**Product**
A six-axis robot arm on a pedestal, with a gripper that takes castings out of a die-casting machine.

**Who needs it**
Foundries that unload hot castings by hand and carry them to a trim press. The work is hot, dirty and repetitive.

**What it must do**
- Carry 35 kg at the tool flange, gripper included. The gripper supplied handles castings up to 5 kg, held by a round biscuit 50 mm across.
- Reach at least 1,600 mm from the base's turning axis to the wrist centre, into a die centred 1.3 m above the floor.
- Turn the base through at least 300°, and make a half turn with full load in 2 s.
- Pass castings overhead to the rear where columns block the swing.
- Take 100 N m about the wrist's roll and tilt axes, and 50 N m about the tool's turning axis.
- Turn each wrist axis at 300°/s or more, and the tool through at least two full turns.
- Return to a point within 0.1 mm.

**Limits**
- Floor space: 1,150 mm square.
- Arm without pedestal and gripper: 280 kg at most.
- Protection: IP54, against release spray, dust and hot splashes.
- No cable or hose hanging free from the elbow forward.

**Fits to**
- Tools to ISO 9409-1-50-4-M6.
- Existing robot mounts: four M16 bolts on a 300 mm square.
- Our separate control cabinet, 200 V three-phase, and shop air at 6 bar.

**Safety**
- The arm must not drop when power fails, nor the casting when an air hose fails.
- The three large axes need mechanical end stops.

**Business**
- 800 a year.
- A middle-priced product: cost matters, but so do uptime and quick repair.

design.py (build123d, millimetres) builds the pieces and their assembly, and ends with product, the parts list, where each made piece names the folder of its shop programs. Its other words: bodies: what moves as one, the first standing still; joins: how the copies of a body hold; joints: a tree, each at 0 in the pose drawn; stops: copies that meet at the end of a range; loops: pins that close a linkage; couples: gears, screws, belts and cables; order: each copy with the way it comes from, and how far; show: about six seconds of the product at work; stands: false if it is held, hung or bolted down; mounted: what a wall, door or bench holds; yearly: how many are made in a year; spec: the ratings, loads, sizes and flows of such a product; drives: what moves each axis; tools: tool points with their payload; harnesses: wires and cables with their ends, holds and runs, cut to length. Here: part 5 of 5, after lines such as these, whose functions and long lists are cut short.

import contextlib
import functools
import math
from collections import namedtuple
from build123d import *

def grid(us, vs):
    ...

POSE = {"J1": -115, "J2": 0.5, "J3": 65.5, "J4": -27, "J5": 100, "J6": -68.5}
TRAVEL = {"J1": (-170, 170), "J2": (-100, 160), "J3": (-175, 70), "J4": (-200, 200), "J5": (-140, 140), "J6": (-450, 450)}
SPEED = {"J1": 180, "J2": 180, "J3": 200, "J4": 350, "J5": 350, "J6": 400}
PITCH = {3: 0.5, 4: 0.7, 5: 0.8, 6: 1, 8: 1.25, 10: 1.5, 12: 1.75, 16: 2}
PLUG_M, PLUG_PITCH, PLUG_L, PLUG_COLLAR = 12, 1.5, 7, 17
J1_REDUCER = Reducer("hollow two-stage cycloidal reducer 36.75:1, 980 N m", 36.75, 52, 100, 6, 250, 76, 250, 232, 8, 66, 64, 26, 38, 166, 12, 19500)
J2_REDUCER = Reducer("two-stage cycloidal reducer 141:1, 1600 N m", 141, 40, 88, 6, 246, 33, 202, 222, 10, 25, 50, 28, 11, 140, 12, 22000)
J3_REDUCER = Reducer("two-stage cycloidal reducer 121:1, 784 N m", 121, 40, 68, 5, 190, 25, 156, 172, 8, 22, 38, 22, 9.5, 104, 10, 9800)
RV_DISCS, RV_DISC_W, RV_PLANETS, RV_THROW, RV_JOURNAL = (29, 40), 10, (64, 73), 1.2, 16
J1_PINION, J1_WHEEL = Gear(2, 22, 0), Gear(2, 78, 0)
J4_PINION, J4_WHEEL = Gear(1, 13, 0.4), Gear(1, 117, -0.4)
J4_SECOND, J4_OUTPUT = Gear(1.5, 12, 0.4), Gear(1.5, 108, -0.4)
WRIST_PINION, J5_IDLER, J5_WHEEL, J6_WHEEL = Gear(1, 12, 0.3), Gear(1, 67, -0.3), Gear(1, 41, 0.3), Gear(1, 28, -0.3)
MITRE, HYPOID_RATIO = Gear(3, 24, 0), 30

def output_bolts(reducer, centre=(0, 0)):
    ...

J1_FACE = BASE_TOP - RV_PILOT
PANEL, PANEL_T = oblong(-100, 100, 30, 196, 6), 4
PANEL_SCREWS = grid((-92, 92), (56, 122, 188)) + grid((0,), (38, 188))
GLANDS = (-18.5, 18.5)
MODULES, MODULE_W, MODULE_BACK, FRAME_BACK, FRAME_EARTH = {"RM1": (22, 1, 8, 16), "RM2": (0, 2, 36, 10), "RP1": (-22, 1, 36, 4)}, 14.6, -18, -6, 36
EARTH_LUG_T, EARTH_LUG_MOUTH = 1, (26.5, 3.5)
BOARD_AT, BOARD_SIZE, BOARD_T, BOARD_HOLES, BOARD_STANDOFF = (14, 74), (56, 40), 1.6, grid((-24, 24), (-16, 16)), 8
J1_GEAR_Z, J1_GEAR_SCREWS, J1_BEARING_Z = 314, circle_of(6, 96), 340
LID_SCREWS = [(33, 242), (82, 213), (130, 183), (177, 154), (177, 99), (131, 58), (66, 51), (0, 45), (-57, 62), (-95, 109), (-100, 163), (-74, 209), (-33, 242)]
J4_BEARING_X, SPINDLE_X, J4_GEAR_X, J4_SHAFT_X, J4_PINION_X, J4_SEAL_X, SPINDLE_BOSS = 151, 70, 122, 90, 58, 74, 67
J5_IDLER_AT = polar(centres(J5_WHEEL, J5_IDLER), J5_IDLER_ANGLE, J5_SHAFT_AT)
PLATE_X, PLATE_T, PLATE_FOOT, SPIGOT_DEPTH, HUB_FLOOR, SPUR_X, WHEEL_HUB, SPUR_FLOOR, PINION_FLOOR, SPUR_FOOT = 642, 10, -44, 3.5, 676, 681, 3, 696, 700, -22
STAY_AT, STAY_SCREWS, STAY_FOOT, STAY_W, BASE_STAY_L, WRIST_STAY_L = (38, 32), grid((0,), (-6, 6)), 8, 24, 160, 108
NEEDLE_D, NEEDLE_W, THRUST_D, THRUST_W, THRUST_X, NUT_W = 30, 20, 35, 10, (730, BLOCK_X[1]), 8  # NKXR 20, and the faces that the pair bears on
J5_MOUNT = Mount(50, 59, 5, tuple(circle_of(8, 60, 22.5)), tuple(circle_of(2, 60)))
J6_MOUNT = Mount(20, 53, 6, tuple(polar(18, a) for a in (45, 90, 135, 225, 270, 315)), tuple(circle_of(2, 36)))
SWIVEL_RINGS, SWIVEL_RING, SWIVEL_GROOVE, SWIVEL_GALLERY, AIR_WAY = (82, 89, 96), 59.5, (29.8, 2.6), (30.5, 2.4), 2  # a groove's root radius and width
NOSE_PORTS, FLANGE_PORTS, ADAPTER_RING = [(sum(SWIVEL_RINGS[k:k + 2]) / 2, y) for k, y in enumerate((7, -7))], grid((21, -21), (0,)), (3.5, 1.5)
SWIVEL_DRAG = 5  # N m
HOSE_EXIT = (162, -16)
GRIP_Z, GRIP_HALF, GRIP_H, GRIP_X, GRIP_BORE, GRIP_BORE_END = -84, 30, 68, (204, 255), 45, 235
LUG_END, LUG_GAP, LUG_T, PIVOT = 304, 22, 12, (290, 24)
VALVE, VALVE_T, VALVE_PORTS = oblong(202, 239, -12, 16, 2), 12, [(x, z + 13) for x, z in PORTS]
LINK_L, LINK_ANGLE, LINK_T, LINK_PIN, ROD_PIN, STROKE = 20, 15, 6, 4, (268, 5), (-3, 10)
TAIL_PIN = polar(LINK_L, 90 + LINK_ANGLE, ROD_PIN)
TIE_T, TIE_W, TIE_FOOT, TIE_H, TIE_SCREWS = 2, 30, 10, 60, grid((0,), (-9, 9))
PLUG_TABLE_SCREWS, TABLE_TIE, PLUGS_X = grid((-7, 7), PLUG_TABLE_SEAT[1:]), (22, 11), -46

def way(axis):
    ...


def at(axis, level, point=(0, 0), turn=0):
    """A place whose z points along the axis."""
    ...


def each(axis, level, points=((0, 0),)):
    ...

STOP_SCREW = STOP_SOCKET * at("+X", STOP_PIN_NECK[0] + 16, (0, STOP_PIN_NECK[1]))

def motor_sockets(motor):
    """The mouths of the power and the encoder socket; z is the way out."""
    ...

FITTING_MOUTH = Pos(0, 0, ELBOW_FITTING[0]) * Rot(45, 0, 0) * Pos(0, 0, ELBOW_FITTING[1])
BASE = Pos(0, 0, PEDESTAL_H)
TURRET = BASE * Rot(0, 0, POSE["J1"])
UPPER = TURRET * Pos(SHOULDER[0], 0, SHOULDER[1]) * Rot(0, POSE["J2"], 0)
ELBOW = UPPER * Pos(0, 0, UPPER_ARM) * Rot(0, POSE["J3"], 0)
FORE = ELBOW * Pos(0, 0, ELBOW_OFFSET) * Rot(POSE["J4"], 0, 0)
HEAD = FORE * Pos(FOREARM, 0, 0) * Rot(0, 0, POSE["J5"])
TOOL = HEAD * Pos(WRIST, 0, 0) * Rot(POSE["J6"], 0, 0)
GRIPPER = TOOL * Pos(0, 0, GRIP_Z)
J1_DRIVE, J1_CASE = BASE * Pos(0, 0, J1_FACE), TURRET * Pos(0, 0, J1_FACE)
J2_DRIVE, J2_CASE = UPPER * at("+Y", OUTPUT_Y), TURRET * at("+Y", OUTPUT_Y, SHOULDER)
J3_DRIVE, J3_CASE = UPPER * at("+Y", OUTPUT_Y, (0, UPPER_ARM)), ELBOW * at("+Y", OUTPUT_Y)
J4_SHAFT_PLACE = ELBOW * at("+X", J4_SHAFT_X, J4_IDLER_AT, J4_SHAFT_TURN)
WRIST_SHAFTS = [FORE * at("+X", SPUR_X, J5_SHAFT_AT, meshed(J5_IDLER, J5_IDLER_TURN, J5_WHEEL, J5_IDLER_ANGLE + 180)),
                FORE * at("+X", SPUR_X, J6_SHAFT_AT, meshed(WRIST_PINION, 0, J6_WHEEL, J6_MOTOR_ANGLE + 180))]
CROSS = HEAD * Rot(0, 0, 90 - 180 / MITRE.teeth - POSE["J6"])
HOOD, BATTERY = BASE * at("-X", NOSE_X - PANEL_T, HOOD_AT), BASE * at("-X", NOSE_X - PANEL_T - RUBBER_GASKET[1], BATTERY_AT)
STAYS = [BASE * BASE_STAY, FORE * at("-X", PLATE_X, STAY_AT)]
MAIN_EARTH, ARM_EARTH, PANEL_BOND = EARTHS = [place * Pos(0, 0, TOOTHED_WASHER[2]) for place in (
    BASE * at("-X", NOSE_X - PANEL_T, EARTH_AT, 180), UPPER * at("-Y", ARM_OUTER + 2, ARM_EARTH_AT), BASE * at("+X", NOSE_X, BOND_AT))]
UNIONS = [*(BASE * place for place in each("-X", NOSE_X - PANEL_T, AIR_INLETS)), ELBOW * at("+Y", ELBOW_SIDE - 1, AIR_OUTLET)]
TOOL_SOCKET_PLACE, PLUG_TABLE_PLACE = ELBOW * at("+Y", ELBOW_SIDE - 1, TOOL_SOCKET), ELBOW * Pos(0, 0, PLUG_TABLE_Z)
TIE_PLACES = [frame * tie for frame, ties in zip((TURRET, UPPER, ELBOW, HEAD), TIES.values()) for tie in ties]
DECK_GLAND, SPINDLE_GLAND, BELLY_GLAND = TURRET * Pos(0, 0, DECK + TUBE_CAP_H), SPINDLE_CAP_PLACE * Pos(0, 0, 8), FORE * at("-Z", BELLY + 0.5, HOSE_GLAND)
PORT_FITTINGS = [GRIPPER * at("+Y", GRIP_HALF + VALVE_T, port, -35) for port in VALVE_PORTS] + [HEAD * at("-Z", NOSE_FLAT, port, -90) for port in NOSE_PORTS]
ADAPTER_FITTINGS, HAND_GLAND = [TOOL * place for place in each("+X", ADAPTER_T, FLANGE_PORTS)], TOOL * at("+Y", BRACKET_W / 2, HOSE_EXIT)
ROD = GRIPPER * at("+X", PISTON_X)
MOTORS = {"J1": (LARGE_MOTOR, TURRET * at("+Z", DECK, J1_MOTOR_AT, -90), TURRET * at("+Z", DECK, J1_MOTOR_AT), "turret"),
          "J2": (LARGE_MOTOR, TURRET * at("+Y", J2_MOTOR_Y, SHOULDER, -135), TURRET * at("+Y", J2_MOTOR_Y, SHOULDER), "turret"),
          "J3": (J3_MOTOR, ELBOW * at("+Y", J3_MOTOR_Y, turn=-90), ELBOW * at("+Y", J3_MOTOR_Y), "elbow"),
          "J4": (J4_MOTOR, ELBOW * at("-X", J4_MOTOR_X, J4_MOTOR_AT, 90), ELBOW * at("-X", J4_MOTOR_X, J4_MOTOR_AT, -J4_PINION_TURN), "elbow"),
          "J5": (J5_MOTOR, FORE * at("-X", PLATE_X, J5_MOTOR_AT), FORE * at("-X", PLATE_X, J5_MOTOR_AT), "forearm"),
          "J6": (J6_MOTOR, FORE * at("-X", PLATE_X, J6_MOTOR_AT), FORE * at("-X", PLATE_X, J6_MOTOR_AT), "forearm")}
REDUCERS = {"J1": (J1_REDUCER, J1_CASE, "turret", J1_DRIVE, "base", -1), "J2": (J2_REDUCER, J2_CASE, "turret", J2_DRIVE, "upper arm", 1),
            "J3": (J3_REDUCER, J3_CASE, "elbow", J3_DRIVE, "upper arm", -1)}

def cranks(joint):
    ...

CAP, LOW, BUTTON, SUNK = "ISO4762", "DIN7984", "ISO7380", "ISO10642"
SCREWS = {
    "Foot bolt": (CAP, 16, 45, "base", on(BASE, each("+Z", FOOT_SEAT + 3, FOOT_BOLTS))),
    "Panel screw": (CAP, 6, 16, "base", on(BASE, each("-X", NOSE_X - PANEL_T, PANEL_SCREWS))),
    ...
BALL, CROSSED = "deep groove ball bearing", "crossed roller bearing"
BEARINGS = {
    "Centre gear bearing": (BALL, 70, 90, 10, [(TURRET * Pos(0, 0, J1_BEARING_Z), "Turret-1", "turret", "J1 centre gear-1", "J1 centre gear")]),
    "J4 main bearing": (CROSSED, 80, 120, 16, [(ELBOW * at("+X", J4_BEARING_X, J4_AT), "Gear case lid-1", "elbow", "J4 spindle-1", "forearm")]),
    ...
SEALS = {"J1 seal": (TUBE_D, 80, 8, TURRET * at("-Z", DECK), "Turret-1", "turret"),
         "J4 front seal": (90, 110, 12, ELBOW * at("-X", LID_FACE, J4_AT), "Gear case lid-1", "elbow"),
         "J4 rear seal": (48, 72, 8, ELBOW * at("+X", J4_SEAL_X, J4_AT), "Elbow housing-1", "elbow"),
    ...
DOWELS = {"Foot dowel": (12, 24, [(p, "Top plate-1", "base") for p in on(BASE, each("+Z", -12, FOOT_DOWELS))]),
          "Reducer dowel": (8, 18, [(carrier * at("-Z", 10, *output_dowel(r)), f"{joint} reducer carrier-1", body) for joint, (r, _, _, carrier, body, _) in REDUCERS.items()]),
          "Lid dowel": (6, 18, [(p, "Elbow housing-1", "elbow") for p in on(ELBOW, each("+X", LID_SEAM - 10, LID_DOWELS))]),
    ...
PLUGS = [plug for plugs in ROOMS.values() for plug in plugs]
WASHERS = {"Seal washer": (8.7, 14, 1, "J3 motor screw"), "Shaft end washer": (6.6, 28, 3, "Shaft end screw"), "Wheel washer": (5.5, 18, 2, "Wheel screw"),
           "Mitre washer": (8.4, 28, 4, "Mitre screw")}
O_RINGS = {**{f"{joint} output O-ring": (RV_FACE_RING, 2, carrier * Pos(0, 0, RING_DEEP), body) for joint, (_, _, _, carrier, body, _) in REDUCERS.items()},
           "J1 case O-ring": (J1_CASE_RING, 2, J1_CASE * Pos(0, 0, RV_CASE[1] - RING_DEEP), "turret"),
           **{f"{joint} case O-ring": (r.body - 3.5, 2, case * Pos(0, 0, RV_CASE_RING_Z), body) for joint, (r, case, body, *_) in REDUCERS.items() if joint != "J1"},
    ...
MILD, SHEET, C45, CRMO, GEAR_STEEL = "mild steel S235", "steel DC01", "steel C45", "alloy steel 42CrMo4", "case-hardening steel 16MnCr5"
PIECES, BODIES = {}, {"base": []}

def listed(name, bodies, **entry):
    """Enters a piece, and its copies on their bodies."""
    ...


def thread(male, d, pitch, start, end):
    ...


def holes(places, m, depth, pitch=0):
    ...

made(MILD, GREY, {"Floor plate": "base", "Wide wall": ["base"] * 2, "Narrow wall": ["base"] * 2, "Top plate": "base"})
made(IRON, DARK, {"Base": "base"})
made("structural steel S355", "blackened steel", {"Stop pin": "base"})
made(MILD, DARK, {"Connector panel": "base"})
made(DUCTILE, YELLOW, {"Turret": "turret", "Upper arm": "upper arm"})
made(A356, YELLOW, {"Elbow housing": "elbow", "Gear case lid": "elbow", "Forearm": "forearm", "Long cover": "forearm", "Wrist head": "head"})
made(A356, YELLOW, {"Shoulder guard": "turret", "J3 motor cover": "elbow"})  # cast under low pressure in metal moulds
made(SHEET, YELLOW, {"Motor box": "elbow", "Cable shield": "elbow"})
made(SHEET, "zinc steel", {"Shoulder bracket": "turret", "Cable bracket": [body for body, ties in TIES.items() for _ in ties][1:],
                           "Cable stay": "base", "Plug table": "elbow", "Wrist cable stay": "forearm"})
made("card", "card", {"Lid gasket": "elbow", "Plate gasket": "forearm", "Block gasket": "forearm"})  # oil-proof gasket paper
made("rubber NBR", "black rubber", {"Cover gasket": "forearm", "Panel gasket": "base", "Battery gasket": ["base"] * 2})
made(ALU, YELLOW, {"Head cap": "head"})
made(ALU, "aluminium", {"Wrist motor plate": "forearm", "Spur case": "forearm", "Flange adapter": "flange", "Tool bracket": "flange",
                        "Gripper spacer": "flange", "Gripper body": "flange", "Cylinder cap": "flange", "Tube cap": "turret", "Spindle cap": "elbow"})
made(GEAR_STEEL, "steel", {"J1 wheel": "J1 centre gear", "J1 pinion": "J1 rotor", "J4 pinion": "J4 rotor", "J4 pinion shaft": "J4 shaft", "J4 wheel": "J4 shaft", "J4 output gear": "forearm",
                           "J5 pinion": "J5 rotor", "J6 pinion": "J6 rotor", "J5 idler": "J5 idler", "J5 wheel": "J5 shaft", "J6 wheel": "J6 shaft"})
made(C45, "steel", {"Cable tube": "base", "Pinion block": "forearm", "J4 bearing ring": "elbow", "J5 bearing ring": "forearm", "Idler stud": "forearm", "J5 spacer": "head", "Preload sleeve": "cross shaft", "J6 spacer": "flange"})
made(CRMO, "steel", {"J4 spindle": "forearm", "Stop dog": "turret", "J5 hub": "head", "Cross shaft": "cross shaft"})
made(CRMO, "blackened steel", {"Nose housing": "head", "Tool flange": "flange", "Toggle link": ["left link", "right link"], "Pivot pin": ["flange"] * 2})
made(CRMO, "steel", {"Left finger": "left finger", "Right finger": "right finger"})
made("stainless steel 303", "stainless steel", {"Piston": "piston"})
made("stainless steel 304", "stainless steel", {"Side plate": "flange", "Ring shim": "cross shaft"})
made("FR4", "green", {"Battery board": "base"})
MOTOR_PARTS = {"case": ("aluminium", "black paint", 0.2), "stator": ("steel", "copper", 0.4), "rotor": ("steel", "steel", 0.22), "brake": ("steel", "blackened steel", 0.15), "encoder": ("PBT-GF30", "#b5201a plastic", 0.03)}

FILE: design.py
for size, joints in (("Large", ("J1", "J2")), *((joint, (joint,)) for joint in ("J3", "J4", "J5", "J6"))):
    unit = MOTORS[joints[0]][0]
    for part, (stuff, look, share) in MOTOR_PARTS.items():
        listed(f"{size} motor {part}", [f"{joint} rotor" if part == "rotor" else MOTORS[joint][3] for joint in joints], bought=unit.name, material=stuff, finish=look, grams=round(share * unit.grams),
               threads=holes(each("-Z", -unit.reach), unit.end_screw, 3 * unit.end_screw) * (part == "rotor"))
for joint, (unit, _, fixed, _, moving, _) in REDUCERS.items():
    common = dict(bought=unit.name, material="steel")
    listed(f"{joint} reducer case", fixed, finish="#262628 paint", grams=round(0.3 * unit.grams), **common)
    listed(f"{joint} reducer carrier", moving, finish="blackened steel", grams=round(0.33 * unit.grams), threads=holes(each("-Z", 0, output_bolts(unit)), unit.bolt, 21), **common)
    listed(f"{joint} reducer bearing", [fixed] * 2, finish="ground steel", grams=round(0.035 * unit.grams), **common)
    listed(f"{joint} crankshaft", [f"{joint} crank {k}" for k in (1, 2, 3)], finish="ground steel", **common)
    listed(f"{joint} cycloid disc", [f"{joint} disc {k}" for k in (1, 2)], finish="ground steel", grams=round(0.09 * unit.grams), **common)
    if joint == "J1":
        listed("J1 centre gear", "J1 centre gear", finish="ground steel", grams=round(0.03 * unit.grams), threads=holes(each("+Z", J1_GEAR_Z - J1_FACE, J1_GEAR_SCREWS), 6, 9), **common)
    else:
        listed(f"{joint} input gear", f"{joint} rotor", finish="ground steel", **common)
for name, (standard, m, length, bodies, places) in SCREWS.items():
    listed(name, [bodies] * len(places) if isinstance(bodies, str) else bodies, bought=f"{standard} M{m}x{length}", finish="zinc steel" if standard == BUTTON or name in ("Cover screw", "Panel screw") else "blackened steel")
    if standard == LOW:
        PIECES[name].update(bought=f"low-head cap screw DIN 7984 M{m}x{length}, 10.9", material="steel", grams=2.8, threads=[thread(True, m, PITCH[m], 0, -length)])
for name, (kind, d, outside, width, uses) in BEARINGS.items():
    for part, body, share in (("outer", 2, 0.68), ("inner", 4, 0.32)):
        listed(f"{name} {part}", [use[body] for use in uses], bought=f"{kind} {d} x {outside} x {width}", material="bearing steel", finish="ground steel",
               grams=round(share * (0.0054 if kind == CROSSED else 0.0042) * (outside ** 2 - d ** 2) * width, 1))
for name, (d, outside, width, _, _, body) in SEALS.items():
    listed(name, body, bought=f"rotary shaft seal {d} x {outside} x {width}, type AS with dust lip, FKM", material="rubber FKM", finish="black rubber", grams=round(0.0017 * (outside ** 2 - d ** 2) * width))
for name, (d, length, uses) in DOWELS.items():
    listed(name, [use[2] for use in uses], **{"bought": f"ISO2338 {d}x{length}"} if d > LINK_PIN else
           dict(bought=f"hardened dowel pin ISO 8734, {d} x {length}", material="bearing steel", finish="ground steel", grams=length / 10))
for name, (bore, cord, _, body) in O_RINGS.items():
    listed(name, body, bought=f"ORING {bore:g}x{cord:g}")

PLUG_UNIT = dict(bought="heavy-duty modular connector, size 16B: bulkhead housing with two latches, hood with two M20 glands on its cables, and four-slot frames with leading earth, "
                        "each with a module 8 x 16 A 400 V, a double module 36 x 10 A 400 V and a high-density signal module 36 x 4 A")
BOX_UNIT = dict(bought="panel battery box for 4 C cells, 6 V", material="ABS", finish="black plastic")
SOCKET_UNIT = dict(bought="circular socket with square flange and gasket, 8 crimp contacts, 24 V, with screw cap", material="aluminium", finish="black plastic")
NKXR = dict(bought="needle roller and axial cylindrical roller bearing NKXR 20, 20 x 30 x 30; C 16.4 kN radial, 25 kN axial", material="bearing steel", finish="ground steel")
TAPER = dict(bought="taper roller bearing 32004, 20 x 42 x 15", material="bearing steel", finish="ground steel")
VALVE_UNIT = dict(bought="double pilot-operated check valve M5, with two sealed banjo bolts")
for joint, mount, body, grams in (("J5", J5_MOUNT, "head", 385), ("J6", J6_MOUNT, "cross shaft", 360)):
    common = dict(bought=f"hypoid reducer set {HYPOID_RATIO}:1, {2 * mount.heel} mm ring and pinion shaft, lapped pair", material="steel", finish="ground steel")
    listed(f"{joint} hypoid pinion", f"{joint} shaft", grams=285, threads=[thread(False, 5, 0.8, 0.5, 12.5), thread(True, 20, 1, 31, 40)], **common)
    listed(f"{joint} hypoid ring", body, grams=grams, **common)
listed("Bulkhead seal", "forearm", bought="O-ring 83 x 3, NBR 70, laid in a six-sided groove", material="rubber NBR", finish="black rubber", grams=2.4)
listed("Pinion bearing outer", ["forearm"] * 4, grams=70, **NKXR)
listed("Pinion bearing inner", ["J5 shaft", "J6 shaft"] * 2, grams=14, **NKXR)
listed("Cross shaft bearing outer", ["head"] * 2, grams=32, **TAPER)
listed("Cross shaft bearing inner", ["cross shaft"] * 2, grams=66, **TAPER)
listed("Mitre gear", ["cross shaft", "flange"], bought="mitre gear, module 3, 24 teeth, bore 20 with two keyways, case-hardened, lapped pair", material="steel", finish="ground steel", grams=390)
listed("Lock nut", ["J5 shaft", "J6 shaft"], bought="self-locking bearing nut M20x1", material="steel", finish="steel", grams=25, threads=[thread(False, 20, 1, 0, NUT_W)])
for name, bodies in (("Pinion shim", ["J5 shaft", "J6 shaft"]), ("Mitre shim", ["cross shaft", "flange"])):
    listed(name, bodies, bought="shim rings DIN 988 20 x 28, a pack of about 0.5 chosen to set the mesh", material="steel", finish="steel", grams=1.2)
listed("J4 key", "J4 shaft", bought="round-ended steel key 5 x 5 x 18", material=C45, finish="steel", grams=3.3)
listed("J4 wave washer", "elbow", bought="wave spring washer for bearing 6201, 31.6 x 26.4 x 0.4, 50 N", material="spring steel", finish="bright steel", grams=0.744, flexible=True)
listed("J4 shaft shim", "elbow", bought="shim ring DIN 988 22 x 32 x 0.5", material="steel", finish="steel", grams=1.7)
listed("Wheel key", ["J5 shaft", "J6 shaft"], bought="round-ended steel key 4 x 4 x 12", material=C45, finish="steel", grams=1.4)
listed("Mitre key", ["cross shaft"] * 2 + ["flange"] * 2, bought="square-ended steel key 6 x 6 x 20", material=C45, finish="steel", grams=5.6)
listed("Seal washer", ["elbow"] * 4, bought="bonded sealing washer 8.7 x 14 x 1", material="steel", finish="zinc steel", grams=0.7)
listed("Wheel washer", ["J5 shaft", "J6 shaft"], bought="washer DIN440 5.5 x 18 x 2", material="steel", finish="zinc steel", grams=3.6)
listed("Shaft end washer", "J1 rotor", bought="shaft end washer 6.6 x 28 x 3", material="steel", finish="blackened steel", grams=14)
listed("Mitre washer", ["cross shaft", "flange"], bought="shaft end washer 8.4 x 28 x 4", material="steel", finish="blackened steel", grams=17)
listed("Panel spacer", ["base"] * (len(PANEL_SCREWS) + 1), bought="steel spacer washer 6.4 x 10 x 2.5", material="steel", finish="zinc steel", grams=0.9)
listed("Toothed washer", ["base", "upper arm", "base"], bought="serrated lock washer M6, DIN 6798 A, 6.4 x 11 x 0.7", material="spring steel", finish="zinc steel", grams=0.3)
listed("Spring washer", "base", bought="spring lock washer M6, DIN 127 B, 6.1 x 11.8 x 1.6", material="spring steel", finish="zinc steel", grams=0.855)
listed("Earth lug", "base", bought="insulated cable lug DIN 46237 6-6, for an M6 screw and 6 mm2", material="copper", finish="#d8c23a plastic", grams=2.06)
listed("Foot washer", ["base"] * 4, bought="ISO7089 M16", finish="blackened steel")
listed("Oil plug", [body for body, _ in PLUGS], bought="short screw plug M12x1.5 with captive seal", material="steel", finish="zinc steel", grams=10, threads=[thread(True, PLUG_M, PLUG_PITCH, 0, -PLUG_L)])
listed("Drain plug", "base", bought="taper screw plug DIN 906 M12x1.5", material="steel", finish="blackened steel", grams=6, threads=[thread(True, PLUG_M, PLUG_PITCH, 0, -8)])
listed("Stop buffer", ["upper arm"] * 2, bought="rubber stop buffer 52 x 32 with steel insert", material="rubber NBR", finish="black rubber", grams=130)
listed("Stop sleeve", "base", bought="polyurethane buffer sleeve 27 x 32 x 30, 95 Shore A", material="rubber PU", finish="black rubber", grams=7)
listed("Stop pin screw", "base", bought="ISO4026 M8x16", finish="blackened steel")
listed("Panel socket", "base", material="aluminium", finish="#55565a paint", grams=320, **PLUG_UNIT)
listed("Hood", "base", material="aluminium", finish="#55565a paint", grams=380, threads=holes(each("+Z", 102, grid((0,), GLANDS)), 20, 9, 1.5), **PLUG_UNIT)
listed("Hood latch", ["base"] * 2, material="steel", finish="zinc steel", grams=30, **PLUG_UNIT)
listed("Gland", ["base"] * 2, material="brass", finish="nickel", grams=30, threads=[thread(True, 20, 1.5, 0, -7)], **PLUG_UNIT)
listed("Cable stub", "base", material="rubber", finish="#55565a plastic", grams=60, **PLUG_UNIT)
listed("Battery box", "base", grams=60, **BOX_UNIT)
listed("Battery lid", "base", grams=20, **BOX_UNIT)
listed("Cell", ["base"] * 4, bought="alkaline cell LR14 (C), 1.5 V", material="steel", finish="nickel", grams=66)
listed("Standoff", ["base"] * 4, bought="hexagon standoff M3 x 8, male-female", material="brass", finish="brass", grams=1.5, threads=[thread(True, 3, 0.5, 0, -PANEL_T), thread(False, 3, 0.5, 2, BOARD_STANDOFF)])
listed("Tool socket", "elbow", grams=50, threads=[thread(True, 32, 1.5, 10, 20)], **SOCKET_UNIT)
listed("Socket cap", "elbow", grams=20, threads=[thread(False, 32, 1.5, 10, 20)], **SOCKET_UNIT)
listed("Hose gland", ["forearm", "flange"], bought="gland M20x1.5 with an insert for two 4 mm hoses", material="brass", finish="nickel", grams=30, threads=[thread(True, 20, 1.5, 0, -7)])
for name, body, m, grams in (("Deck gland", "turret", 32, 22), ("Spindle gland", "elbow", 25, 16)):
    listed(name, body, bought=f"split cable gland M{m}x1.5, IP54, with a slit multi-hole insert", material="PA66-GF30", finish="black plastic", grams=grams, threads=[thread(True, m, 1.5, 0, -7)])
listed("Holding valve", "flange", material="aluminium", finish="aluminium", grams=35, threads=holes(each("+Y", GRIP_HALF + VALVE_T, VALVE_PORTS), 5, 5), **VALVE_UNIT)
listed("Banjo bolt", ["flange"] * 2, material="brass", finish="nickel", grams=4, threads=[thread(True, 5, 0.8, -VALVE_T, -VALVE_T - 5)], **VALVE_UNIT)
listed("Air union", ["base"] * 3 + ["elbow"], bought="push-in bulkhead union M12x1 for 4 mm hose", material="brass", finish="brass", grams=22, threads=[thread(True, 12, 1, 0, -12)])
listed("Port fitting", ["flange"] * 2 + ["head"] * 2, bought="push-in swivel elbow, 45 degrees, M5 for 4 mm hose", material="brass", finish="nickel", grams=3, threads=[thread(True, 5, 0.8, 0, -4)])
listed("Adapter fitting", ["flange"] * 2, bought="push-in fitting, straight, M5 for 4 mm hose", material="brass", finish="nickel", grams=3, threads=[thread(True, 5, 0.8, 0, -4)])
listed("Swivel O-ring", ["flange"] * len(SWIVEL_RINGS), bought=f"ORING {SWIVEL_RING}x2")
listed("Adapter O-ring", ["flange"] * 2, bought="ORING {}x{}".format(*ADAPTER_RING))
listed("Piston ring", "piston", bought="ORING 40.5x2.5")
listed("Rod ring", "piston", bought="ORING 16.5x2")


def point(frame, *p):
    return list((frame * Pos(*p or (0, 0, 0))).position)


def along(frame, axis, length=1):
    return list(((frame * Pos(way(axis) if isinstance(axis, str) else Vector(*axis).normalized())).position - frame.position) * length)


def hinge(name, parent, child, place, **more):
    return {"name": name, "type": "hinge", "on": parent, "moves": child, "at": point(place), "axis": along(place, "+Z"), **more}


def geared(follows, drive, ratio, *between, **more):
    return {"follows": follows, "drive": drive, "ratio": ratio, "between": list(between), **more}


def motor_copies(joint):
    return [f"Large motor {part}-{joint[1]}" if joint in ("J1", "J2") else f"{joint} motor {part}-1" for part in MOTOR_PARTS]


def reducer_copies(joint):
    return [f"{joint} {part}" for part in ("reducer case", "reducer carrier", "reducer bearing", "crankshaft", "cycloid disc")]


LINKS = ["base", "turret", "upper arm", "elbow", "forearm", "head", "flange"]
AXES = [J1_DRIVE, J2_DRIVE, J3_DRIVE, FORE * at("+X", J4_BEARING_X), HEAD, TOOL * at("+X", 0)]
JOINTS = [hinge(joint, *LINKS[k:k + 2], AXES[k], range=[end - POSE[joint] for end in TRAVEL[joint]]) for k, joint in enumerate(POSE)]
JOINTS += [hinge(f"{joint} rotor", body, f"{joint} rotor", place if joint < "J4" else place * Rot(180, 0, 0)) for joint, (_, _, place, body) in MOTORS.items()]
JOINTS += [hinge(name, parent, name, place) for name, parent, place in (
    ("J1 centre gear", "turret", J1_CASE), ("J4 shaft", "elbow", J4_SHAFT_PLACE), ("J5 shaft", "forearm", WRIST_SHAFTS[0]), ("J6 shaft", "forearm", WRIST_SHAFTS[1]),
    ("J5 idler", "forearm", FORE * at("+X", SPUR_X, J5_IDLER_AT)), ("cross shaft", "head", CROSS))]
JOINTS += [{"name": "grip", "type": "slide", "on": "flange", "moves": "piston", "at": point(ROD), "axis": along(ROD, "+Z"), "range": list(STROKE)}]
SIDES = {"left": 1, "right": -1}
for side, sign in SIDES.items():
    JOINTS += [hinge(f"{side} finger", "flange", f"{side} finger", GRIPPER * Pos(PIVOT[0], sign * PIVOT[1])), hinge(f"{side} link", "piston", f"{side} link", GRIPPER * Pos(ROD_PIN[0], sign * ROD_PIN[1]))]

COUPLES = [geared("J1 rotor", "J1 centre gear", -J1_WHEEL.teeth / J1_PINION.teeth, "J1 pinion-1", "J1 wheel-1"),
           geared("J4 shaft", "J4", -J4_OUTPUT.teeth / J4_SECOND.teeth, "J4 pinion shaft-1", "J4 output gear-1"),
           geared("J4 rotor", "J4 shaft", -J4_WHEEL.teeth / J4_PINION.teeth, "J4 pinion-1", "J4 wheel-1"),
           geared("J5 shaft", "J5", HYPOID_RATIO, "J5 hypoid pinion-1", "J5 hypoid ring-1", unit=True),
           geared("J5 idler", "J5 shaft", -J5_WHEEL.teeth / J5_IDLER.teeth, "J5 idler-1", "J5 wheel-1"),
           geared("J5 rotor", "J5 idler", -J5_IDLER.teeth / WRIST_PINION.teeth, "J5 pinion-1", "J5 idler-1"),
           geared("cross shaft", "J6", -1, "Mitre gear-1", "Mitre gear-2"),
           geared("J6 shaft", "cross shaft", -HYPOID_RATIO, "J6 hypoid pinion-1", "J6 hypoid ring-1", unit=True),  # the J6 motor also turns with J5
           geared("J6 rotor", "J6 shaft", -J6_WHEEL.teeth / WRIST_PINION.teeth, "J6 pinion-1", "J6 wheel-1")]
for joint, (unit, _, _, _, moving, sign) in REDUCERS.items():
    shaft, sun = ("J1 centre gear", "J1 centre gear-1") if joint == "J1" else (f"{joint} rotor", f"{joint} input gear-1")
    COUPLES.append(geared(shaft, joint, sign * unit.ratio, sun, f"{joint} reducer carrier-1", unit=True))
    for k, place in enumerate(cranks(joint), 1):
        JOINTS.append(hinge(f"{joint} crank {k}", moving, f"{joint} crank {k}", place))
        COUPLES.append(geared(f"{joint} crank {k}", shaft, -unit.pins / unit.ratio, f"{joint} crankshaft-{k}", sun, unit=True))
    for k, throw in enumerate((RV_THROW, -RV_THROW), 1):
        JOINTS.append(hinge(f"{joint} disc {k}", f"{joint} crank 1", f"{joint} disc {k}", cranks(joint)[0] * Pos(throw, 0)))
        COUPLES.append(geared(f"{joint} disc {k}", f"{joint} crank 1", -1, f"{joint} cycloid disc-{k}", f"{joint} crankshaft-1", unit=True))

# Overall ratio, efficiency, and the rated and peak torque that the gearing bears, N m.
# The hypoid pinions have a lead of 7.5 degrees: at a friction of 0.05 the sets pass 0.78 (J5) and 0.76 (J6), and each other mesh 0.98.
GEARING = {"J1": (J1_REDUCER.ratio * J1_WHEEL.teeth / J1_PINION.teeth, 0.8, 980, 2450), "J2": (J2_REDUCER.ratio, 0.85, 1600, 4000), "J3": (J3_REDUCER.ratio, 0.85, 784, 1960),
           "J4": (J4_OUTPUT.teeth / J4_SECOND.teeth * J4_WHEEL.teeth / J4_PINION.teeth, 0.92, 140, 300),
           "J5": (HYPOID_RATIO * J5_WHEEL.teeth / WRIST_PINION.teeth, 0.74, 190, 390), "J6": (HYPOID_RATIO * J6_WHEEL.teeth / WRIST_PINION.teeth, 0.72, 70, 140)}

DRIVES = [{"joint": joint, "by": motor_copies(joint)[1:3], "rated": min(round(MOTORS[joint][0].torque * ratio * efficiency), rated), "peak": min(round(3 * MOTORS[joint][0].torque * ratio * efficiency), peak),
           "speed": SPEED[joint], "brake": True, **({"with": "J5"} if joint == "J6" else {})} for joint, (ratio, efficiency, rated, peak) in GEARING.items()]
for rating in ("rated", "peak"):  # the mitres lay J6's torque on the J5 ring as well, so J5 has what is left of its 182 N m
    DRIVES[4][rating] -= DRIVES[5][rating]
    DRIVES[5][rating] -= SWIVEL_DRAG
DRIVES.append({"joint": "grip", "by": ["Gripper body-1", "Piston-1"], "rated": 760, "peak": 950, "speed": 100})  # 6 bar


def copies(*names):
    """A piece's name stands for all of its copies."""
    everything = [copy for body in BODIES.values() for copy in body]
    return [copy for name in names for copy in ([name] if name in everything else [f"{name}-{k + 1}" for k in range(sum(c.rpartition("-")[0] == name for c in everything))] or [name])]


def put(*names, via=None, travel=60, **more):
    return {"put": copies(*names), **({"from": along(*via), "travel": travel} if via else {}), **more}


def driven(name, *numbers):
    """The steps that put a set of screws in, one for each direction."""
    steps = {}
    for k, place in enumerate(SCREWS[name][4], 1):
        if k in numbers or not numbers:
            steps.setdefault(tuple(round(c, 3) for c in along(place, "+Z")), put(via=(place, "+Z"), travel=SCREWS[name][2] + 20))["put"].append(f"{name}-{k}")
    return list(steps.values())


def bearing(name, number, via, travel=60):
    return put(f"{name} outer-{number}", f"{name} inner-{number}", via=via, travel=travel)


def group(name, *steps):
    return {"group": name, "steps": list(steps)}


def end_screw(washer, number=1):
    screw = WASHERS[washer][3]
    return [put(f"{washer}-{number}", via=(SCREWS[screw][4][number - 1], "+Z"), travel=100), *driven(screw, number)]


def plugged(body):
    return [put(f"Oil plug-{k}", via=(place, "+Z"), travel=30) for k, (owner, place) in enumerate(PLUGS, 1) if owner == body]


BRACKETS = copies("Shoulder bracket", "Cable bracket")


def tie(number):
    return [put(BRACKETS[number - 1], via=(TIE_PLACES[number - 1], "+Z"), travel=20), *driven("Bracket screw", 2 * number - 1, 2 * number)]


UP, DOWN, REAR = (BASE, "+Z"), (BASE, "-Z"), (BASE, "-X")
LEFT, RIGHT, AHEAD, BACK, OVER, UNDER = (TURRET, "+Y"), (TURRET, "-Y"), (FORE, "+X"), (FORE, "-X"), (FORE, "+Z"), (FORE, "-Z")
OUT, IN, ATOP = (TOOL, "+X"), (TOOL, "-X"), (TOOL, "+Z")
ORDER = [
    put("Floor plate"), put("Narrow wall", via=UP), put("Wide wall-1", via=(BASE, "+Y")), put("Wide wall-2", via=(BASE, "-Y")), put("Top plate", via=UP), put("Foot dowel", via=UP),
    # J1 is built upside down, from the turret to the base
    group("centre gear", put("J1 centre gear"), put("J1 wheel", via=UP), *driven("J1 wheel screw"), bearing("Centre gear bearing", 1, UP)),
    group("J1 reducer", put(*reducer_copies("J1")), put("J1 reducer seal", "Reducer dowel-1", "J1 output O-ring", via=DOWN), put("@centre gear", via=UP), put("J1 case O-ring", via=UP)),
    group("foot", put("Base"), put("Cable tube", "Stop pin", via=UP, travel=90), put("Stop pin screw", via=(STOP_SCREW, "+Z")), put("Stop sleeve", via=UP),
          put("Drain plug", via=(BASE, "+Y")), put("Cable stay", via=DOWN), *driven("Stay screw", 1, 2)),
    group("swivel", put("Turret"), put("J1 seal", via=UP, travel=20), put("Stop dog", via=DOWN), put("@J1 reducer", via=DOWN), *driven("J1 case screw"),
          put("@foot", via=DOWN, travel=170), *driven("J1 output screw"), put("Tube cap", via=UP), *driven("Tube cap screw"), put("Deck gland", via=UP), *plugged("turret"), *driven("Lug screw"), *driven("Eye thread screw"), *tie(1)),
    put("@swivel", via=UP), *[step for k in (1, 2, 3, 4) for step in (put(f"Foot washer-{k}", via=UP, travel=20), *driven("Foot bolt", k))],
    group("J1 motor", put(*motor_copies("J1")), put("J1 pinion", "J1 motor O-ring", via=DOWN), *end_screw("Shaft end washer")), put("@J1 motor", via=UP, travel=340), *driven("J1 motor screw"),
    # J2
    *[group(f"J{k} reducer", put(*reducer_copies(f"J{k}")), put(f"J{k} case O-ring", via=LEFT), put(f"J{k} reducer seal", f"Reducer dowel-{k}", f"J{k} output O-ring", via=RIGHT)) for k in (2, 3)],
    put("@J2 reducer", via=RIGHT), *driven("J2 case screw"),
    group("J2 motor", put(*motor_copies("J2")), put("J2 input gear", "J2 motor O-ring", via=RIGHT), *driven("J2 input screw")), put("@J2 motor", via=LEFT, travel=260), *driven("J2 motor screw"),
    group("upper arm", put("Upper arm"), put("Stop buffer", via=LEFT), *driven("Buffer screw"), *plugged("upper arm"), *tie(2), *tie(3)),
    put("@upper arm", via=RIGHT), *driven("J2 output screw"),
    # J3 and the J4 gear case
    group("J3 motor", put(*motor_copies("J3")), put("J3 input gear", "J3 motor O-ring", via=RIGHT), *driven("J3 input screw")),
    group("elbow", put("Elbow housing"), put("@J3 reducer", via=RIGHT), *driven("J3 case screw"),
          put("@J3 motor", via=LEFT, travel=240), put("Seal washer", via=LEFT, travel=20), *driven("J3 motor screw"),
          put("Lid dowel", via=AHEAD), *plugged("elbow"), *tie(4), put("Plug table", via=(ELBOW, "+Z"), travel=170), *driven("Plug table screw")),
    put("@elbow", via=LEFT), *driven("J3 output screw"),
    # Wrist head; the shims behind the mitres are chosen for their contact pattern
    group("cross shaft", put("Cross shaft"), put("Cross shaft dowel", via=OVER), put("Cross shaft bearing inner-2", via=UNDER, travel=80), put("Preload sleeve", via=UNDER)),
    group("hub", put("J5 hub"), put("Cross shaft bearing outer-1", "Hub O-ring", via=UNDER), put("Cross shaft bearing outer-2", "Ring dowel", via=OVER), put("@cross shaft", via=OVER, travel=80),
          put("Cross shaft bearing inner-1", via=UNDER), put("Mitre shim-1", via=UNDER), put("Mitre key-1", "Mitre key-2", via=UNDER), put("Mitre gear-1", via=UNDER), *end_screw("Mitre washer")),
    group("flange", put("Tool flange"), put("Swivel O-ring", via=OUT)),
    group("nose", put("Nose housing"), put("J6 seal", via=IN), bearing("J6 main bearing", 1, IN), put("@flange", via=OUT, travel=80), put("J6 spacer", via=IN), *driven("J6 clamp screw"),
          put("Mitre shim-2", via=IN), put("Mitre key-3", "Mitre key-4", "Nose O-ring", via=IN), put("Flange dowel", via=OUT)),
    group("cap", put("Head cap"), put("Head cap O-ring", via=OUT)),
    group("head", put("Wrist head"), put("@nose", via=OUT), *driven("Nose screw"), put("Mitre gear-2", path=[along(*IN, 33), along(*OVER, 90)]), *end_screw("Mitre washer", 2),
          put("Hub dowel", via=OVER), put("@hub", via=OVER), *driven("Hub screw"), put("@cap", via=IN), *driven("Head cap screw"), *tie(5), put("Port fitting-3", "Port fitting-4", via=UNDER)),
    # Wrist drive; a shim sets each pinion's distance, its nut the preload, and the seals go over a fitting sleeve
    *[group(f"pinion {k}", put(f"J{k + 4} hypoid pinion"), put(f"Pinion shim-{k}", via=BACK, travel=160), put(f"Pinion bearing inner-{k + 2}", via=BACK, travel=160)) for k in (1, 2)],
    *[group(f"J{k + 4} motor", put(*motor_copies(f"J{k + 4}")), put(f"J{k + 4} pinion", f"J{k + 4} motor O-ring", via=AHEAD), *driven("Wrist pinion screw", k)) for k in (1, 2)],
    group("idler", put("J5 idler"), bearing("Idler bearing", 1, BACK)),
    group("spur case", put("Spur case"), put("Idler stud", "Plate dowel", via=BACK), put("@idler", via=BACK)),
    group("wrist drive", put("Pinion block"), put("Pinion bearing outer-1", "Pinion bearing outer-2", "Spur case dowel", via=BACK), put("Pinion bearing outer-3", "Pinion bearing outer-4", via=AHEAD),
          put("@pinion 1", via=AHEAD, travel=150), put("@pinion 2", via=AHEAD, travel=150), put("Pinion bearing inner-1", "Pinion bearing inner-2", via=BACK), put("Lock nut", via=BACK),
          put("J5 pinion seal", "J6 pinion seal", "Bulkhead seal", via=BACK), put("Block gasket", via=BACK),
          put("@spur case", via=BACK), *driven("Spur case screw"), *[put(f"Wheel key-{k}", path=[along(place, "+X", 3), along(place, "-Z", 55)]) for k, place in enumerate(WRIST_SHAFTS, 1)],
          put("J5 wheel", "J6 wheel", via=BACK), put("Wheel washer", via=BACK), *driven("Wheel screw"), put("Plate gasket", via=BACK), put("Wrist motor plate", via=BACK), *driven("Plate screw"),
          *driven("Sunk plate screw"), put("Wrist cable stay", via=BACK), *driven("Stay screw", 3, 4),
          put("@J6 motor", via=BACK, travel=180), *driven("J6 motor screw"), put("@J5 motor", via=BACK, travel=180), *driven("J5 motor screw")),
    # Forearm and J4 gears, on the gear case's lid
    group("J4 shaft", put("J4 pinion shaft"), bearing("J4 shaft bearing", 2, AHEAD)),
    group("lid", put("Gear case lid"), bearing("J4 main bearing", 1, BACK), put("J4 bearing ring", via=BACK), *driven("J4 ring screw"), put("J4 front seal", via=AHEAD),
          put("J4 spindle", via=AHEAD, travel=120), put("@J4 shaft", via=BACK), put("J4 output gear", via=BACK, travel=90), put("Inner neck O-ring", "Outer neck O-ring", via=AHEAD)),
    group("forearm", put("Forearm"), put("Hose gland-1", via=UNDER), *driven("Belly screw"),
          put("@lid", via=BACK), *driven("Forearm screw"), put("J4 key", path=[along(J4_SHAFT_PLACE, "+X", 4), along(*BACK, 60)]), put("J4 wheel", via=BACK), bearing("J4 shaft bearing", 1, BACK),
          bearing("J5 main bearing", 1, OVER), put("J5 bearing ring", "Block dowel", via=OVER), *driven("J5 ring screw"),
          put("J5 seal", via=UNDER), put("@head", via=UNDER, travel=160), put("J5 spacer", via=OVER), put("J5 hypoid ring", via=OVER), *driven("J5 gear screw"),
          put("@wrist drive", path=[along(*OVER, 36), along(*AHEAD, 14), along(*OVER, 120)]), *driven("Block screw"),
          put("Ring shim", via=OVER), put("J6 hypoid ring", via=OVER), *driven("J6 gear screw")),
    # The lid slides shut, and the rear seal follows from behind
    put("Lid gasket", "J4 shaft shim", via=AHEAD), put("J4 wave washer", via=AHEAD), put("@forearm", via=AHEAD, travel=110), *[step for k, _ in enumerate(LID_SCREWS, 1) for step in driven("Lid screw", k)],
    put("J4 rear seal", via=BACK, travel=25),
    group("spindle cap", put("Spindle cap"), put("Spindle cap O-ring", via=AHEAD)), put("@spindle cap", via=BACK, travel=15), *driven("Spindle cap screw"), put("Spindle gland", via=BACK, travel=15),
    group("J4 motor", put(*motor_copies("J4")), put("J4 pinion", "J4 motor O-ring", via=AHEAD), *driven("J4 pinion screw")), put("@J4 motor", via=BACK, travel=80), *driven("J4 motor screw"),
    # Panel, harness and covers
    group("panel", put("Connector panel"), put("Standoff", "Toothed washer-3", via=(BASE, "+X")), *driven("Panel earth screw"), put("Battery board", via=(BASE, "+X")), *driven("Board screw"), put("Panel socket", via=REAR),
          *driven("Socket screw"), put("Battery gasket-1", "Air union-1", "Air union-2", "Air union-3", via=REAR), put("Battery box", via=REAR), put("Cell", "Battery gasket-2", via=REAR),
          put("Battery lid", via=REAR), *driven("Battery screw")),
    group("panel gasket", put("Panel gasket"), put("Panel spacer", via=REAR)), put("@panel gasket", via=REAR), put("@panel", via=REAR), *driven("Panel screw"),
    put("Toothed washer-1", via=REAR), put("Earth lug", via=REAR), put("Spring washer", via=REAR), *driven("Earth screw"), put("Toothed washer-2", via=RIGHT), *driven("Arm earth screw"),
    put("Tool socket", "Air union-4", via=LEFT), *driven("Tool socket screw"), put("Socket cap", via=LEFT),
    group("cover", put("Long cover"), put("Left port O-ring", "Right port O-ring", via=UNDER)),
    put("Cover gasket", via=OVER), put("@cover", via=OVER), *driven("Cover screw"), *plugged("forearm"),
    put("Motor box", via=(ELBOW, "+Z"), travel=120), put("Cable shield", via=BACK, travel=100), *driven("Box screw"), put("J3 motor cover", via=LEFT), *driven("J3 cover screw"),
    put("Shoulder guard", via=LEFT, travel=220), *driven("Guard screw"),
    # Tool
    group("piston", put("Piston"), put("Piston ring", via=IN), put("Rod ring", via=OUT)),
    group("cylinder cap", put("Cylinder cap"), put("Cylinder O-ring", via=OUT)),
    group("gripper", put("Gripper body"), put("@piston", via=IN, travel=80), put("@cylinder cap", via=IN), *driven("Cylinder screw"), put("Toggle link", via=OUT), put("Rod pin", via=ATOP),
          put("Left finger", via=(TOOL, "+Y")), put("Right finger", via=(TOOL, "-Y")), put("Tail pin", "Pivot pin", via=ATOP), *driven("Pivot screw"),
          put("Side plate", via=(TOOL, "-Y")), *driven("Side plate screw"), put("Holding valve", via=(TOOL, "+Y")), put("Banjo bolt", "Port fitting-1", "Port fitting-2", via=(TOOL, "+Y"))),
    group("adapter", put("Flange adapter"), put("Adapter fitting", via=OUT), put("Adapter O-ring", via=IN)),
    group("tool", put("Tool bracket"), put("Gripper spacer", via=(TOOL, "-Z")), put("@gripper", via=(TOOL, "-Z")), *driven("Gripper screw"),
          put("@adapter", via=IN), *driven("Heel screw"), *driven("Adapter screw"), *driven("Sensor screw"), put("Hose gland-2", via=(TOOL, "+Y"))),
    put("@tool", via=OUT), *driven("Flange screw"),
    put("Hood", "Hood latch", "Gland", "Cable stub", via=REAR),
]

JOINS = [[wall, plate, "weld"] for wall in copies("Wide wall", "Narrow wall") for plate in copies("Floor plate", "Top plate")]  # MAG fillet welds
JOINS += [[wide, narrow, "weld"] for wide in copies("Wide wall") for narrow in copies("Narrow wall")]
JOINS += [[f"{name} inner-{k}", use[3], "press"] for name, (*_, uses) in BEARINGS.items() for k, use in enumerate(uses, 1)]
# The outer rings of the main bearings slide in, and screwed rings clamp them; those of the centre gear's bearing and the J4 shaft's rear one slide into their housings
JOINS += [["J4 shaft bearing outer-2", "Gear case lid-1", "press"], ["Idler bearing outer-1", "J5 idler-1", "press"]]
# Nothing is pressed onto a motor: its pinion slides on over the key, and the end screw clamps it against the shaft's collar
JOINS += [[copy, holder, "press"] for name, holder in (("Pinion bearing outer", "Pinion block-1"), ("Cross shaft bearing outer", "J5 hub-1"), ("Cross shaft bearing inner", "Cross shaft-1"),
                                                      ("Mitre gear-1", "Cross shaft-1"), ("Mitre gear-2", "Tool flange-1"),
                                                      ("J4 wheel", "J4 pinion shaft-1"), ("J5 wheel", "J5 hypoid pinion-1"), ("J6 wheel", "J6 hypoid pinion-1"),
                                                      ("Stop sleeve", "Stop pin-1"), ("Stop dog", "Turret-1")) for copy in copies(name)]
JOINS += [[f"{name}-1", sizes[4], "press"] for name, sizes in SEALS.items()]  # their rubber is 0.3 over the size drawn
JOINS += [[f"{name}-{k}", use[1], "press"] for name, (*_, uses) in DOWELS.items() for k, use in enumerate(uses, 1) if use[1]]
JOINS += [["Cable tube-1", "Base-1", "press"], ["Idler stud-1", "Spur case-1", "press"]]


# ================================================================ wiring
# The cabinet is left out: every rail comes in at the panel socket.
# RM1 carries the phases and earths of J1 and J2, RM2 those of J3 to J6, all brakes and the upper arm's earth, RP1 the signals; the frame's leading earth goes to the panel.
#   Motor phases   six-axis amplifier, 200 V; 11, 11, 8, 4, 4 and 2.6 A rated for J1 to J6, three times that at the peak
#   Brakes         brake output, 90 V, 0.5 A each at most; springs apply them when it is cut
#   Encoders       amplifier's serial inputs and 5 V, 0.2 A: with the battery's, three pairs in one screen, which the cabinet earths
#   Encoder memory four C cells, 6 V, under 1 mA, through the battery board's fuse and diode
#   Tool           24 V, 1 A, four inputs and two outputs at the tool socket, in two screened cables; a spare air line beside it
#   Gripper        air at 6 bar from the cell's 5/2 valve, one hose to each side of the piston
# The stop buttons on cabinet and pendant open the amplifier's two contactors, which cuts phases and brake supply.
# The motors' wires are 600 V singles, which bear the twist of J1 and J4. Outside the castings they run in closed sleeves, and glue-lined shrink boots seal them into the plugs.
# The wrist has a harness of its own, which goes into the forearm with the wrist drive and is plugged in at the elbow.
PHASES = {"J1": ("AWG14", 11), "J2": ("AWG14", 11), "J3": ("AWG16", 8), "J4": ("AWG20", 4), "J5": ("AWG20", 4), "J6": ("AWG20", 2.6)}
POWER_CORES = {"U": "red", "V": "white", "W": "black", "PE": "green-yellow", "BRAKE+": "orange", "BRAKE-": "blue"}
ENCODER_CORES = {"{} DATA+": ("white", 0.02), "{} DATA-": ("blue", 0.02), "{} +5V": ("red 0.25 mm2", 0.2), "{} 0V": ("black 0.25 mm2", 0.2), "SCREEN": ("grey", 0), "VBAT": ("brown", 0.001), "GND": ("green", 0.001)}
TOOL_CORES = [{"+24V": ("red 0.25 mm2", 1), "0V": ("blue 0.25 mm2", 1), "RO1": ("grey", 0.2), "RO2": ("violet", 0.2)},
              {f"RI{k}": (colour, 0.02) for k, colour in enumerate(("white", "brown", "green", "yellow"), 1)}]
# The wrist's plugs and hose unions on their table: kind, y, height, and the length of the lead on the arm's and on the wrist's side.
# The power plugs are M-coded: 630 V, 8 A, IP67, with a leading earth pin.
INLINE = {"open": ("fitting", 23, 6, 80, 138), "close": ("fitting", 31, 6, 85, 138), "J5 power": ("M12 power 6", 45, 11.5, 50, 135), "J6 power": ("M12 power 6", 65, 11.5, 68, 150),
          "J5 encoder": ("M12 8", 84, 10, 92, 165), "J6 encoder": ("M12 8", 101, 10, 110, 180)}


def end(copy, by, place, **more):
    return {"on": copy, "by": by, "at": point(place), "out": along(place, "+Z"), "row": along(place, "+Y"), **more}


def inline(name, side, **more):
    by, *where = INLINE[name]
    return end("Plug table-1", by, PLUG_TABLE_PLACE * at(side, PLUGS_X, where[:2]), keyed="axis number on a marker sleeve", **more)


def tied(copy, place, off, height, heading, **more):
    """A cable tie on a bracket's tongue."""
    return {"tie": copy, "at": point(place, off, 0, height), "along": along(place, heading), **more}


def gripped(copy, place, **more):
    return {"by": copy, "at": point(place), "along": along(place, "+Z"), **more}


def fork(frame, where, heading):
    return {"at": point(frame, *where), "along": along(frame, heading)}


def led(frame, *points):
    return [point(frame, *p) for p in points]


def covered(cover, *via):
    return {"via": list(via), "cover": cover}


def lead(*via):
    """The last stretch to a plug; motor wires are in a boot."""
    return covered("shrink", *via) if "power" in via[-1] else list(via)


def motor_wires(joint, sources, plug):
    size, amps = PHASES[joint]
    return [[f"{joint} {core}", source, f"{plug}.{pin}", f"{size if pin < 5 else 'AWG22'} PTFE flex 600 V {colour}", (amps, amps, amps, 0, 0.5, 0.5)[pin - 1]]
            for pin, (source, (core, colour)) in enumerate(zip(sources, POWER_CORES.items()), 1)]


def pins(plug, first, count):
    return [f"{plug}.{first + k + 1}" for k in range(count)]


def screened(pairs, cores, source, first, plug, plug_first=0, joint=""):
    return {"kind": f"{pairs}x2x0.14 screened twisted pair robot cable", "d": 3 + pairs / 2, "from": source, "to": plug,
            "cores": [[net.format(joint), str(first + pin), str(plug_first + pin), *wire] for pin, (net, wire) in enumerate(cores.items(), 1)]}


def tails(cable, sources):
    """The cores that go on where a cable's jacket ends."""
    return [[net, source, f"jackets.{pin}", colour if "mm2" in colour else f"0.14 mm2 {colour}", amps] for (net, pin, _, colour, amps), source in zip(cable["cores"], sources) if source]


def hose(stuff, source, outlet):
    return {"kind": f"{stuff} hose 4x2.5", "d": 4, "from": source, "to": outlet}


AIR_LINES, IN_PANEL = ("open", "close"), dict(after="@panel", fitted_in_place=True)
ENDS = {**{name: end("Panel socket-1", f"heavy-duty {count}", HOOD * at("-Z", MODULE_BACK, (0, y)), drawn="Panel socket-1", amps=amps, keyed="slot number on a marker sleeve", **IN_PANEL)
           for name, (y, _, count, amps) in MODULES.items()},
        "jackets": {"by": "strip", **fork(BASE, (-66, -26, 82), (0.2, 0.1, -1))},
        "battery": {"board": "Battery board-1", "ref": "J2"},
        **{f"air {k}": end(f"Air union-{k}", "fitting", place * at("-Z", -12)) for k, place in enumerate(UNIONS, 1)},
        "arm earth": {"on": "Arm earth screw-1", "by": "ring M6", "at": point(ARM_EARTH), "out": along(UPPER, (0, -0.2, 1)), "row": along(ARM_EARTH, "+Z"), "after": "Arm earth screw-1"},
        "tool": end("Tool socket-1", "M23 8", TOOL_SOCKET_PLACE * at("-Z", -12), drawn="Tool socket-1", fitted_in_place=True),
        **{name: inline(name, "+X", mates=f"Wrist.{name} in") for name in INLINE}}
WRIST_ENDS = {**{f"{name} in": inline(name, "-X", mates=f"Arm.{name}", after="Spindle gland-1", fitted_in_place=True) for name in INLINE},
              **{name: end(f"Port fitting-{k + 1}", "fitting", PORT_FITTINGS[k] * FITTING_MOUTH, after="Flange screw-1") for k, name in enumerate(AIR_LINES, 2)}}
HAND_ENDS = {**{f"{name} in": end(f"Adapter fitting-{k + 1}", "fitting", ADAPTER_FITTINGS[k] * Pos(0, 0, 10.4)) for k, name in enumerate(AIR_LINES)},
             **{name: end(f"Port fitting-{k + 1}", "fitting", PORT_FITTINGS[k] * FITTING_MOUTH) for k, name in enumerate(AIR_LINES)}}
WIRES, CABLES = [], [hose("PU", *ends) for ends in (("air 1", "open"), ("air 2", "close"), ("air 3", "air 4"))]
HOT_HOSES = [hose("PTFE", f"{name} in", name) for name in AIR_LINES]  # PTFE, for the heat of the die
WRIST_WIRES, WRIST_CABLES = [], [*HOT_HOSES]
for k, (joint, (unit, place, _, _)) in enumerate(MOTORS.items()):
    power, encoder = f"{joint} power", f"{joint} encoder"
    ends, plugs = (WRIST_ENDS, ("Micro-Fit 2x3", "Micro-Fit 2x4")) if power in INLINE else (ENDS, ("M17 6", "M12 8"))
    for name, plug, socket in zip((power, encoder), plugs, motor_sockets(unit)):
        ends[name] = end(motor_copies(joint)[0], plug, place * socket, keyed="axis number on a marker sleeve")
    CABLES.append(screened(3, ENCODER_CORES, "jackets", 7 * k, encoder, joint=joint))
    WIRES += motor_wires(joint, (pins("RM1", 4 * k, 4) if k < 2 else pins("RM2", 4 * k - 8, 4)) + pins("RM2", 16 + 2 * k, 2), power)
    WIRES += tails(CABLES[-1], [*pins("RP1", 4 * k, 4), f"RP1.{33 + k // 2}", *pins("battery", 2 * k, 2)])
    if power in INLINE:
        WRIST_WIRES += motor_wires(joint, pins(f"{power} in", 0, 6), power)
        WRIST_CABLES.append(screened(3, ENCODER_CORES, f"{encoder} in", 0, encoder, joint=joint))
for k, cores in enumerate(TOOL_CORES):
    CABLES.append(screened(2, cores, "jackets", 42 + 4 * k, "tool", 4 * k))
    WIRES += tails(CABLES[-1], pins("RP1", 24 + 4 * k, 4))
WIRES.append(["PE", "RM2.29", "arm earth.1", "AWG14 PTFE flex green-yellow"])

TONGUE = TIE_FOOT + 2 * TIE_T
HOLDS = {name: tied(BRACKETS[k], TIE_PLACES[k], TONGUE + off, height, heading) for k, (name, off, height, heading) in enumerate((
    ("shoulder", 17, 22, (0, 1, -0.7)), ("arm low", 17, 22, "-Z"), ("arm high", 10, 40, "+Z"), ("elbow", -11, 22, (-0.1, 1, 0.2))))}
HOLDS |= {"base": tied("Cable stay-1", STAYS[0], STAY_FOOT + 14, BASE_STAY_L - 4, "-Z"), "deck": gripped("Deck gland-1", DECK_GLAND * Pos(0, 0, 12)),
          "table": tied("Plug table-1", PLUG_TABLE_PLACE * Pos(*TABLE_TIE), 0, TIE_T + 9, "+Y"),
          "J2 fork": fork(TURRET, (62, 58, 596), (1, 1, 0))}
RUNS = [*(covered("braid", name, length, *led(BASE, (-85, -40, 45), (-48, -12, 22)), "base") for name, length in (("RM1", 175), ("RM2", 192))),
        ["RP1", 100, "jackets"], ["battery", 135, point(BASE, -90, 0, 105), "jackets"], covered("braid", "jackets", 125, *led(BASE, (-60, -22, 40), (-42, -10, 20)), "base"),
        *([name, length, *led(BASE, (-75, 40, 40), (-45, 13, 22)), "base"] for name, length in (("air 1", 180), ("air 2", 190), ("air 3", 200))),
        covered("braid", "base", 364, *led(BASE, (-4, 12, 150), (0, 6, 300)), "deck"), lead("deck", 63, "J1 power"), lead("deck", 75, "J1 encoder"),
        covered("sleeve", "deck", 265, *led(TURRET, (0, -8, 500), (10, 4, 580)), "J2 fork"), lead("J2 fork", 85, "J2 power"), lead("J2 fork", 97, "J2 encoder"),
        covered("grey sleeve", "deck", 330, *led(TURRET, (-14, -4, 450), (-60, -6, 470), (-115, -15, 436), (-112, -58, 412), (-88, -93, 397)), "shoulder"),
        covered("grey conduit 26", "shoulder", 750, *led(TURRET, (-15, -200, 338), (45, -265, 280), (100, -303, 320), (125, -318, 450), (140, -325, 620)), "arm low"),
        ["arm low", 120, *led(UPPER, (18, -196, 212), (36, -198, 240)), "arm earth"],
        covered("grey sleeve", "arm low", 525, *led(UPPER, (0, -152, 290), (0, -152, 540)), "arm high"),
        covered("grey sleeve", "arm high", 570, *led(UPPER, (-15, -280, 615), (10, -335, 635), (75, -345, 700), (135, -300, 765), (155, -200, 790)), "elbow"),
        covered("grey sleeve", "elbow", 106, "table"), lead("table", 95, "J3 power"), lead("table", 95, "J3 encoder"),
        lead("table", 125, point(ELBOW, 36, 80, 118), "J4 power"), lead("table", 150, point(ELBOW, 36, 90, 118), "J4 encoder"),
        covered("sleeve", "table", 240, *led(ELBOW, (42, 52, 92), (60, 60, 48), (80, 60, 12)), "tool"), ["table", 260, *led(ELBOW, (42, 52, 92), (60, 60, 48), (80, 60, -14)), "air 4"],
        *(lead("table", length, name) for name, (*_, length, _) in INLINE.items())]

WRIST_HOLDS = {"fork": fork(ELBOW, (-48, 2, 128), (1, 0, 0.3)), "spindle": gripped("Spindle gland-1", SPINDLE_GLAND * at("-Z", 12), after="Spindle gland-1"),
               "stay": tied("Wrist cable stay-1", STAYS[1], STAY_FOOT - 4, WRIST_STAY_L - 4, "-Z"), "belly": gripped("Hose gland-1", BELLY_GLAND * Pos(0, 0, 8), after="@wrist drive"),
               "head": tied(BRACKETS[4], TIE_PLACES[4], TONGUE + 5, 58, "-Z", after="Flange screw-1")}  # on the J5 axis; a steel tie, for the heat

WRIST_RUNS = [*(lead("fork", length, f"{name} in") for name, (*_, length) in INLINE.items()),
              covered("sleeve", "fork", 100, "spindle"), covered("braid", "spindle", 540, *led(FORE, (130, 0, 0), (300, -20, -20)), "stay"),
              ["stay", 65, "J5 power"], ["stay", 72, "J5 encoder"], ["stay", 75, "J6 power"], ["stay", 65, "J6 encoder"],
              ["stay", 175, *led(FORE, (600, 42, 30), (620, 40, 5)), "belly"],
              # The gripper's hoses, in a glass-silicone sleeve
              covered("sleeve", "belly", 380, *led(FORE, (660, 32, -150), (820, 6, -170)), "head"), ["head", 105, "open"], ["head", 115, "close"]]
HARNESSES = [
    {"name": "Wrist", "after": "J5 motor screw-4", "ends": WRIST_ENDS, "holds": WRIST_HOLDS, "runs": WRIST_RUNS, "wires": WRIST_WIRES, "cables": WRIST_CABLES},
    {"name": "Arm", "after": "J4 motor screw-4", "ends": ENDS, "holds": HOLDS, "runs": RUNS, "wires": WIRES, "cables": CABLES},
    {"name": "Hand", "after": "Flange screw-4", "ends": HAND_ENDS, "cables": HOT_HOSES,
     "holds": {"fork": fork(TOOL, (90, -4, HOSE_EXIT[1]), "+X"), "wall": gripped("Hose gland-2", HAND_GLAND * Pos(0, 0, 8))},
     "runs": [["open in", 71, "fork"], ["close in", 67, "fork"], covered("sleeve", "fork", 100, "wall"), ["wall", 90, "open"], ["wall", 110, "close"]]},
    {"name": "Battery", "after": "Battery box-1", "ends": {"box": end("Battery box-1", "lead", BATTERY * at("-Z", -51, (0, 16)), pitch=3), "board": {"board": "Battery board-1", "ref": "J1"}},
     "runs": [["box", 110, point(BASE, -85, 40, 100), "board"]], "wires": [["+6V", "box.1", "board.1", "AWG24 red", 0.001], ["GND", "box.2", "board.2", "AWG24 black", 0.001]]},
    {"name": "Bond", "after": "Socket screw-4",
     "ends": {"frame": end("Panel socket-1", "ferrule", HOOD * at("-Z", FRAME_BACK, (0, -FRAME_EARTH))), "panel": {"on": "Panel earth screw-1", "by": "ring M6", "at": point(PANEL_BOND), "out": along(BASE, (0.3, -0.4, -1)), "row": [1, 0, 0]}},
     "runs": [["frame", 90, point(BASE, -120, -30, 140), "panel"]], "wires": [["PE", "frame.1", "panel.1", "4 mm2 green-yellow"]]},
    {"name": "Earth", "ends": {"stud": {"on": "Earth screw-1", "drawn": "Earth lug-1", "by": "ring M6", "at": point(MAIN_EARTH, EARTH_LUG_MOUTH[0], 0, EARTH_LUG_MOUTH[1]), "out": [0, -1, 0], "row": [-1, 0, 0]},
                               "floor": {"by": "open", "at": [-330, -520, 20], "out": [0, 0.5, 0.87]}},
     "runs": [["stud", 1020, *led(BASE, (-205, -165, 35), (-245, -215, -80), (-275, -300, -300)), "floor"]], "wires": [["PE", "stud.1", "floor.1", "6 mm2 green-yellow"]]},
]

product = {
    "name": "Six-axis 35 kg industrial robot on a pedestal, with die-casting gripper",
    "yearly": 800,
    "pieces": PIECES,
    "bodies": BODIES,
    "joins": JOINS,
    "joints": JOINTS,
    "couples": COUPLES,
    "loops": [{"between": [f"{side} link", f"{side} finger"], "at": point(GRIPPER, TAIL_PIN[0], sign * TAIL_PIN[1], 0), "axis": along(GRIPPER, "+Z")} for side, sign in SIDES.items()],
    "stops": [{"joint": "grip", "at": STROKE[0], "between": ["Piston-1", "Cylinder cap-1"]}, {"joint": "grip", "at": STROKE[1], "between": ["Piston-1", "Gripper body-1"]}],
    "drives": DRIVES,
    "tools": [{"on": "Tool flange-1", "at": point(TOOL), "payload_kg": 35}],
    "harnesses": HARNESSES,
    "order": ORDER,
    "stands": False,
    "mounted": ["Floor plate-1"],
    "show": [{"move": {"J1": 85, "J2": 10, "J3": -40, "J4": 27, "J5": -25, "J6": 30, "grip": 10}, "seconds": 1.4},
             {"move": {"J2": 42, "J3": -80, "J5": -10, "J6": 42}, "seconds": 0.9},
             {"move": {"grip": 0}, "seconds": 0.4},
             {"move": {"J2": -10, "J3": -60}, "seconds": 0.9},
             {"move": {"J1": -40, "J2": 30, "J3": -65, "J4": -63, "J5": -40, "J6": 160}, "seconds": 1.5},
             {"move": {"grip": 10}, "seconds": 0.4},
             {"move": {"J1": 0, "J2": 0, "J3": 0, "J4": 0, "J5": 0, "J6": 0, "grip": 0}, "seconds": 1.2}],
    # The arm's 250 kg, and estimates of 168 kg for the pedestal and 4 kg for the tool.
    "spec": {"grams": 422000, "volts": 200, "ip": 54, "mates": [["Tool flange-1", "PCD 50"], ["Base-1", "holes 300"]],
             "flows": [{"of": "air", "bar": 6, "in": point(UNIONS[2], 0, 0, 10), "out": point(UNIONS[3], 0, 0, 10), "bore": 2.5}]},
}
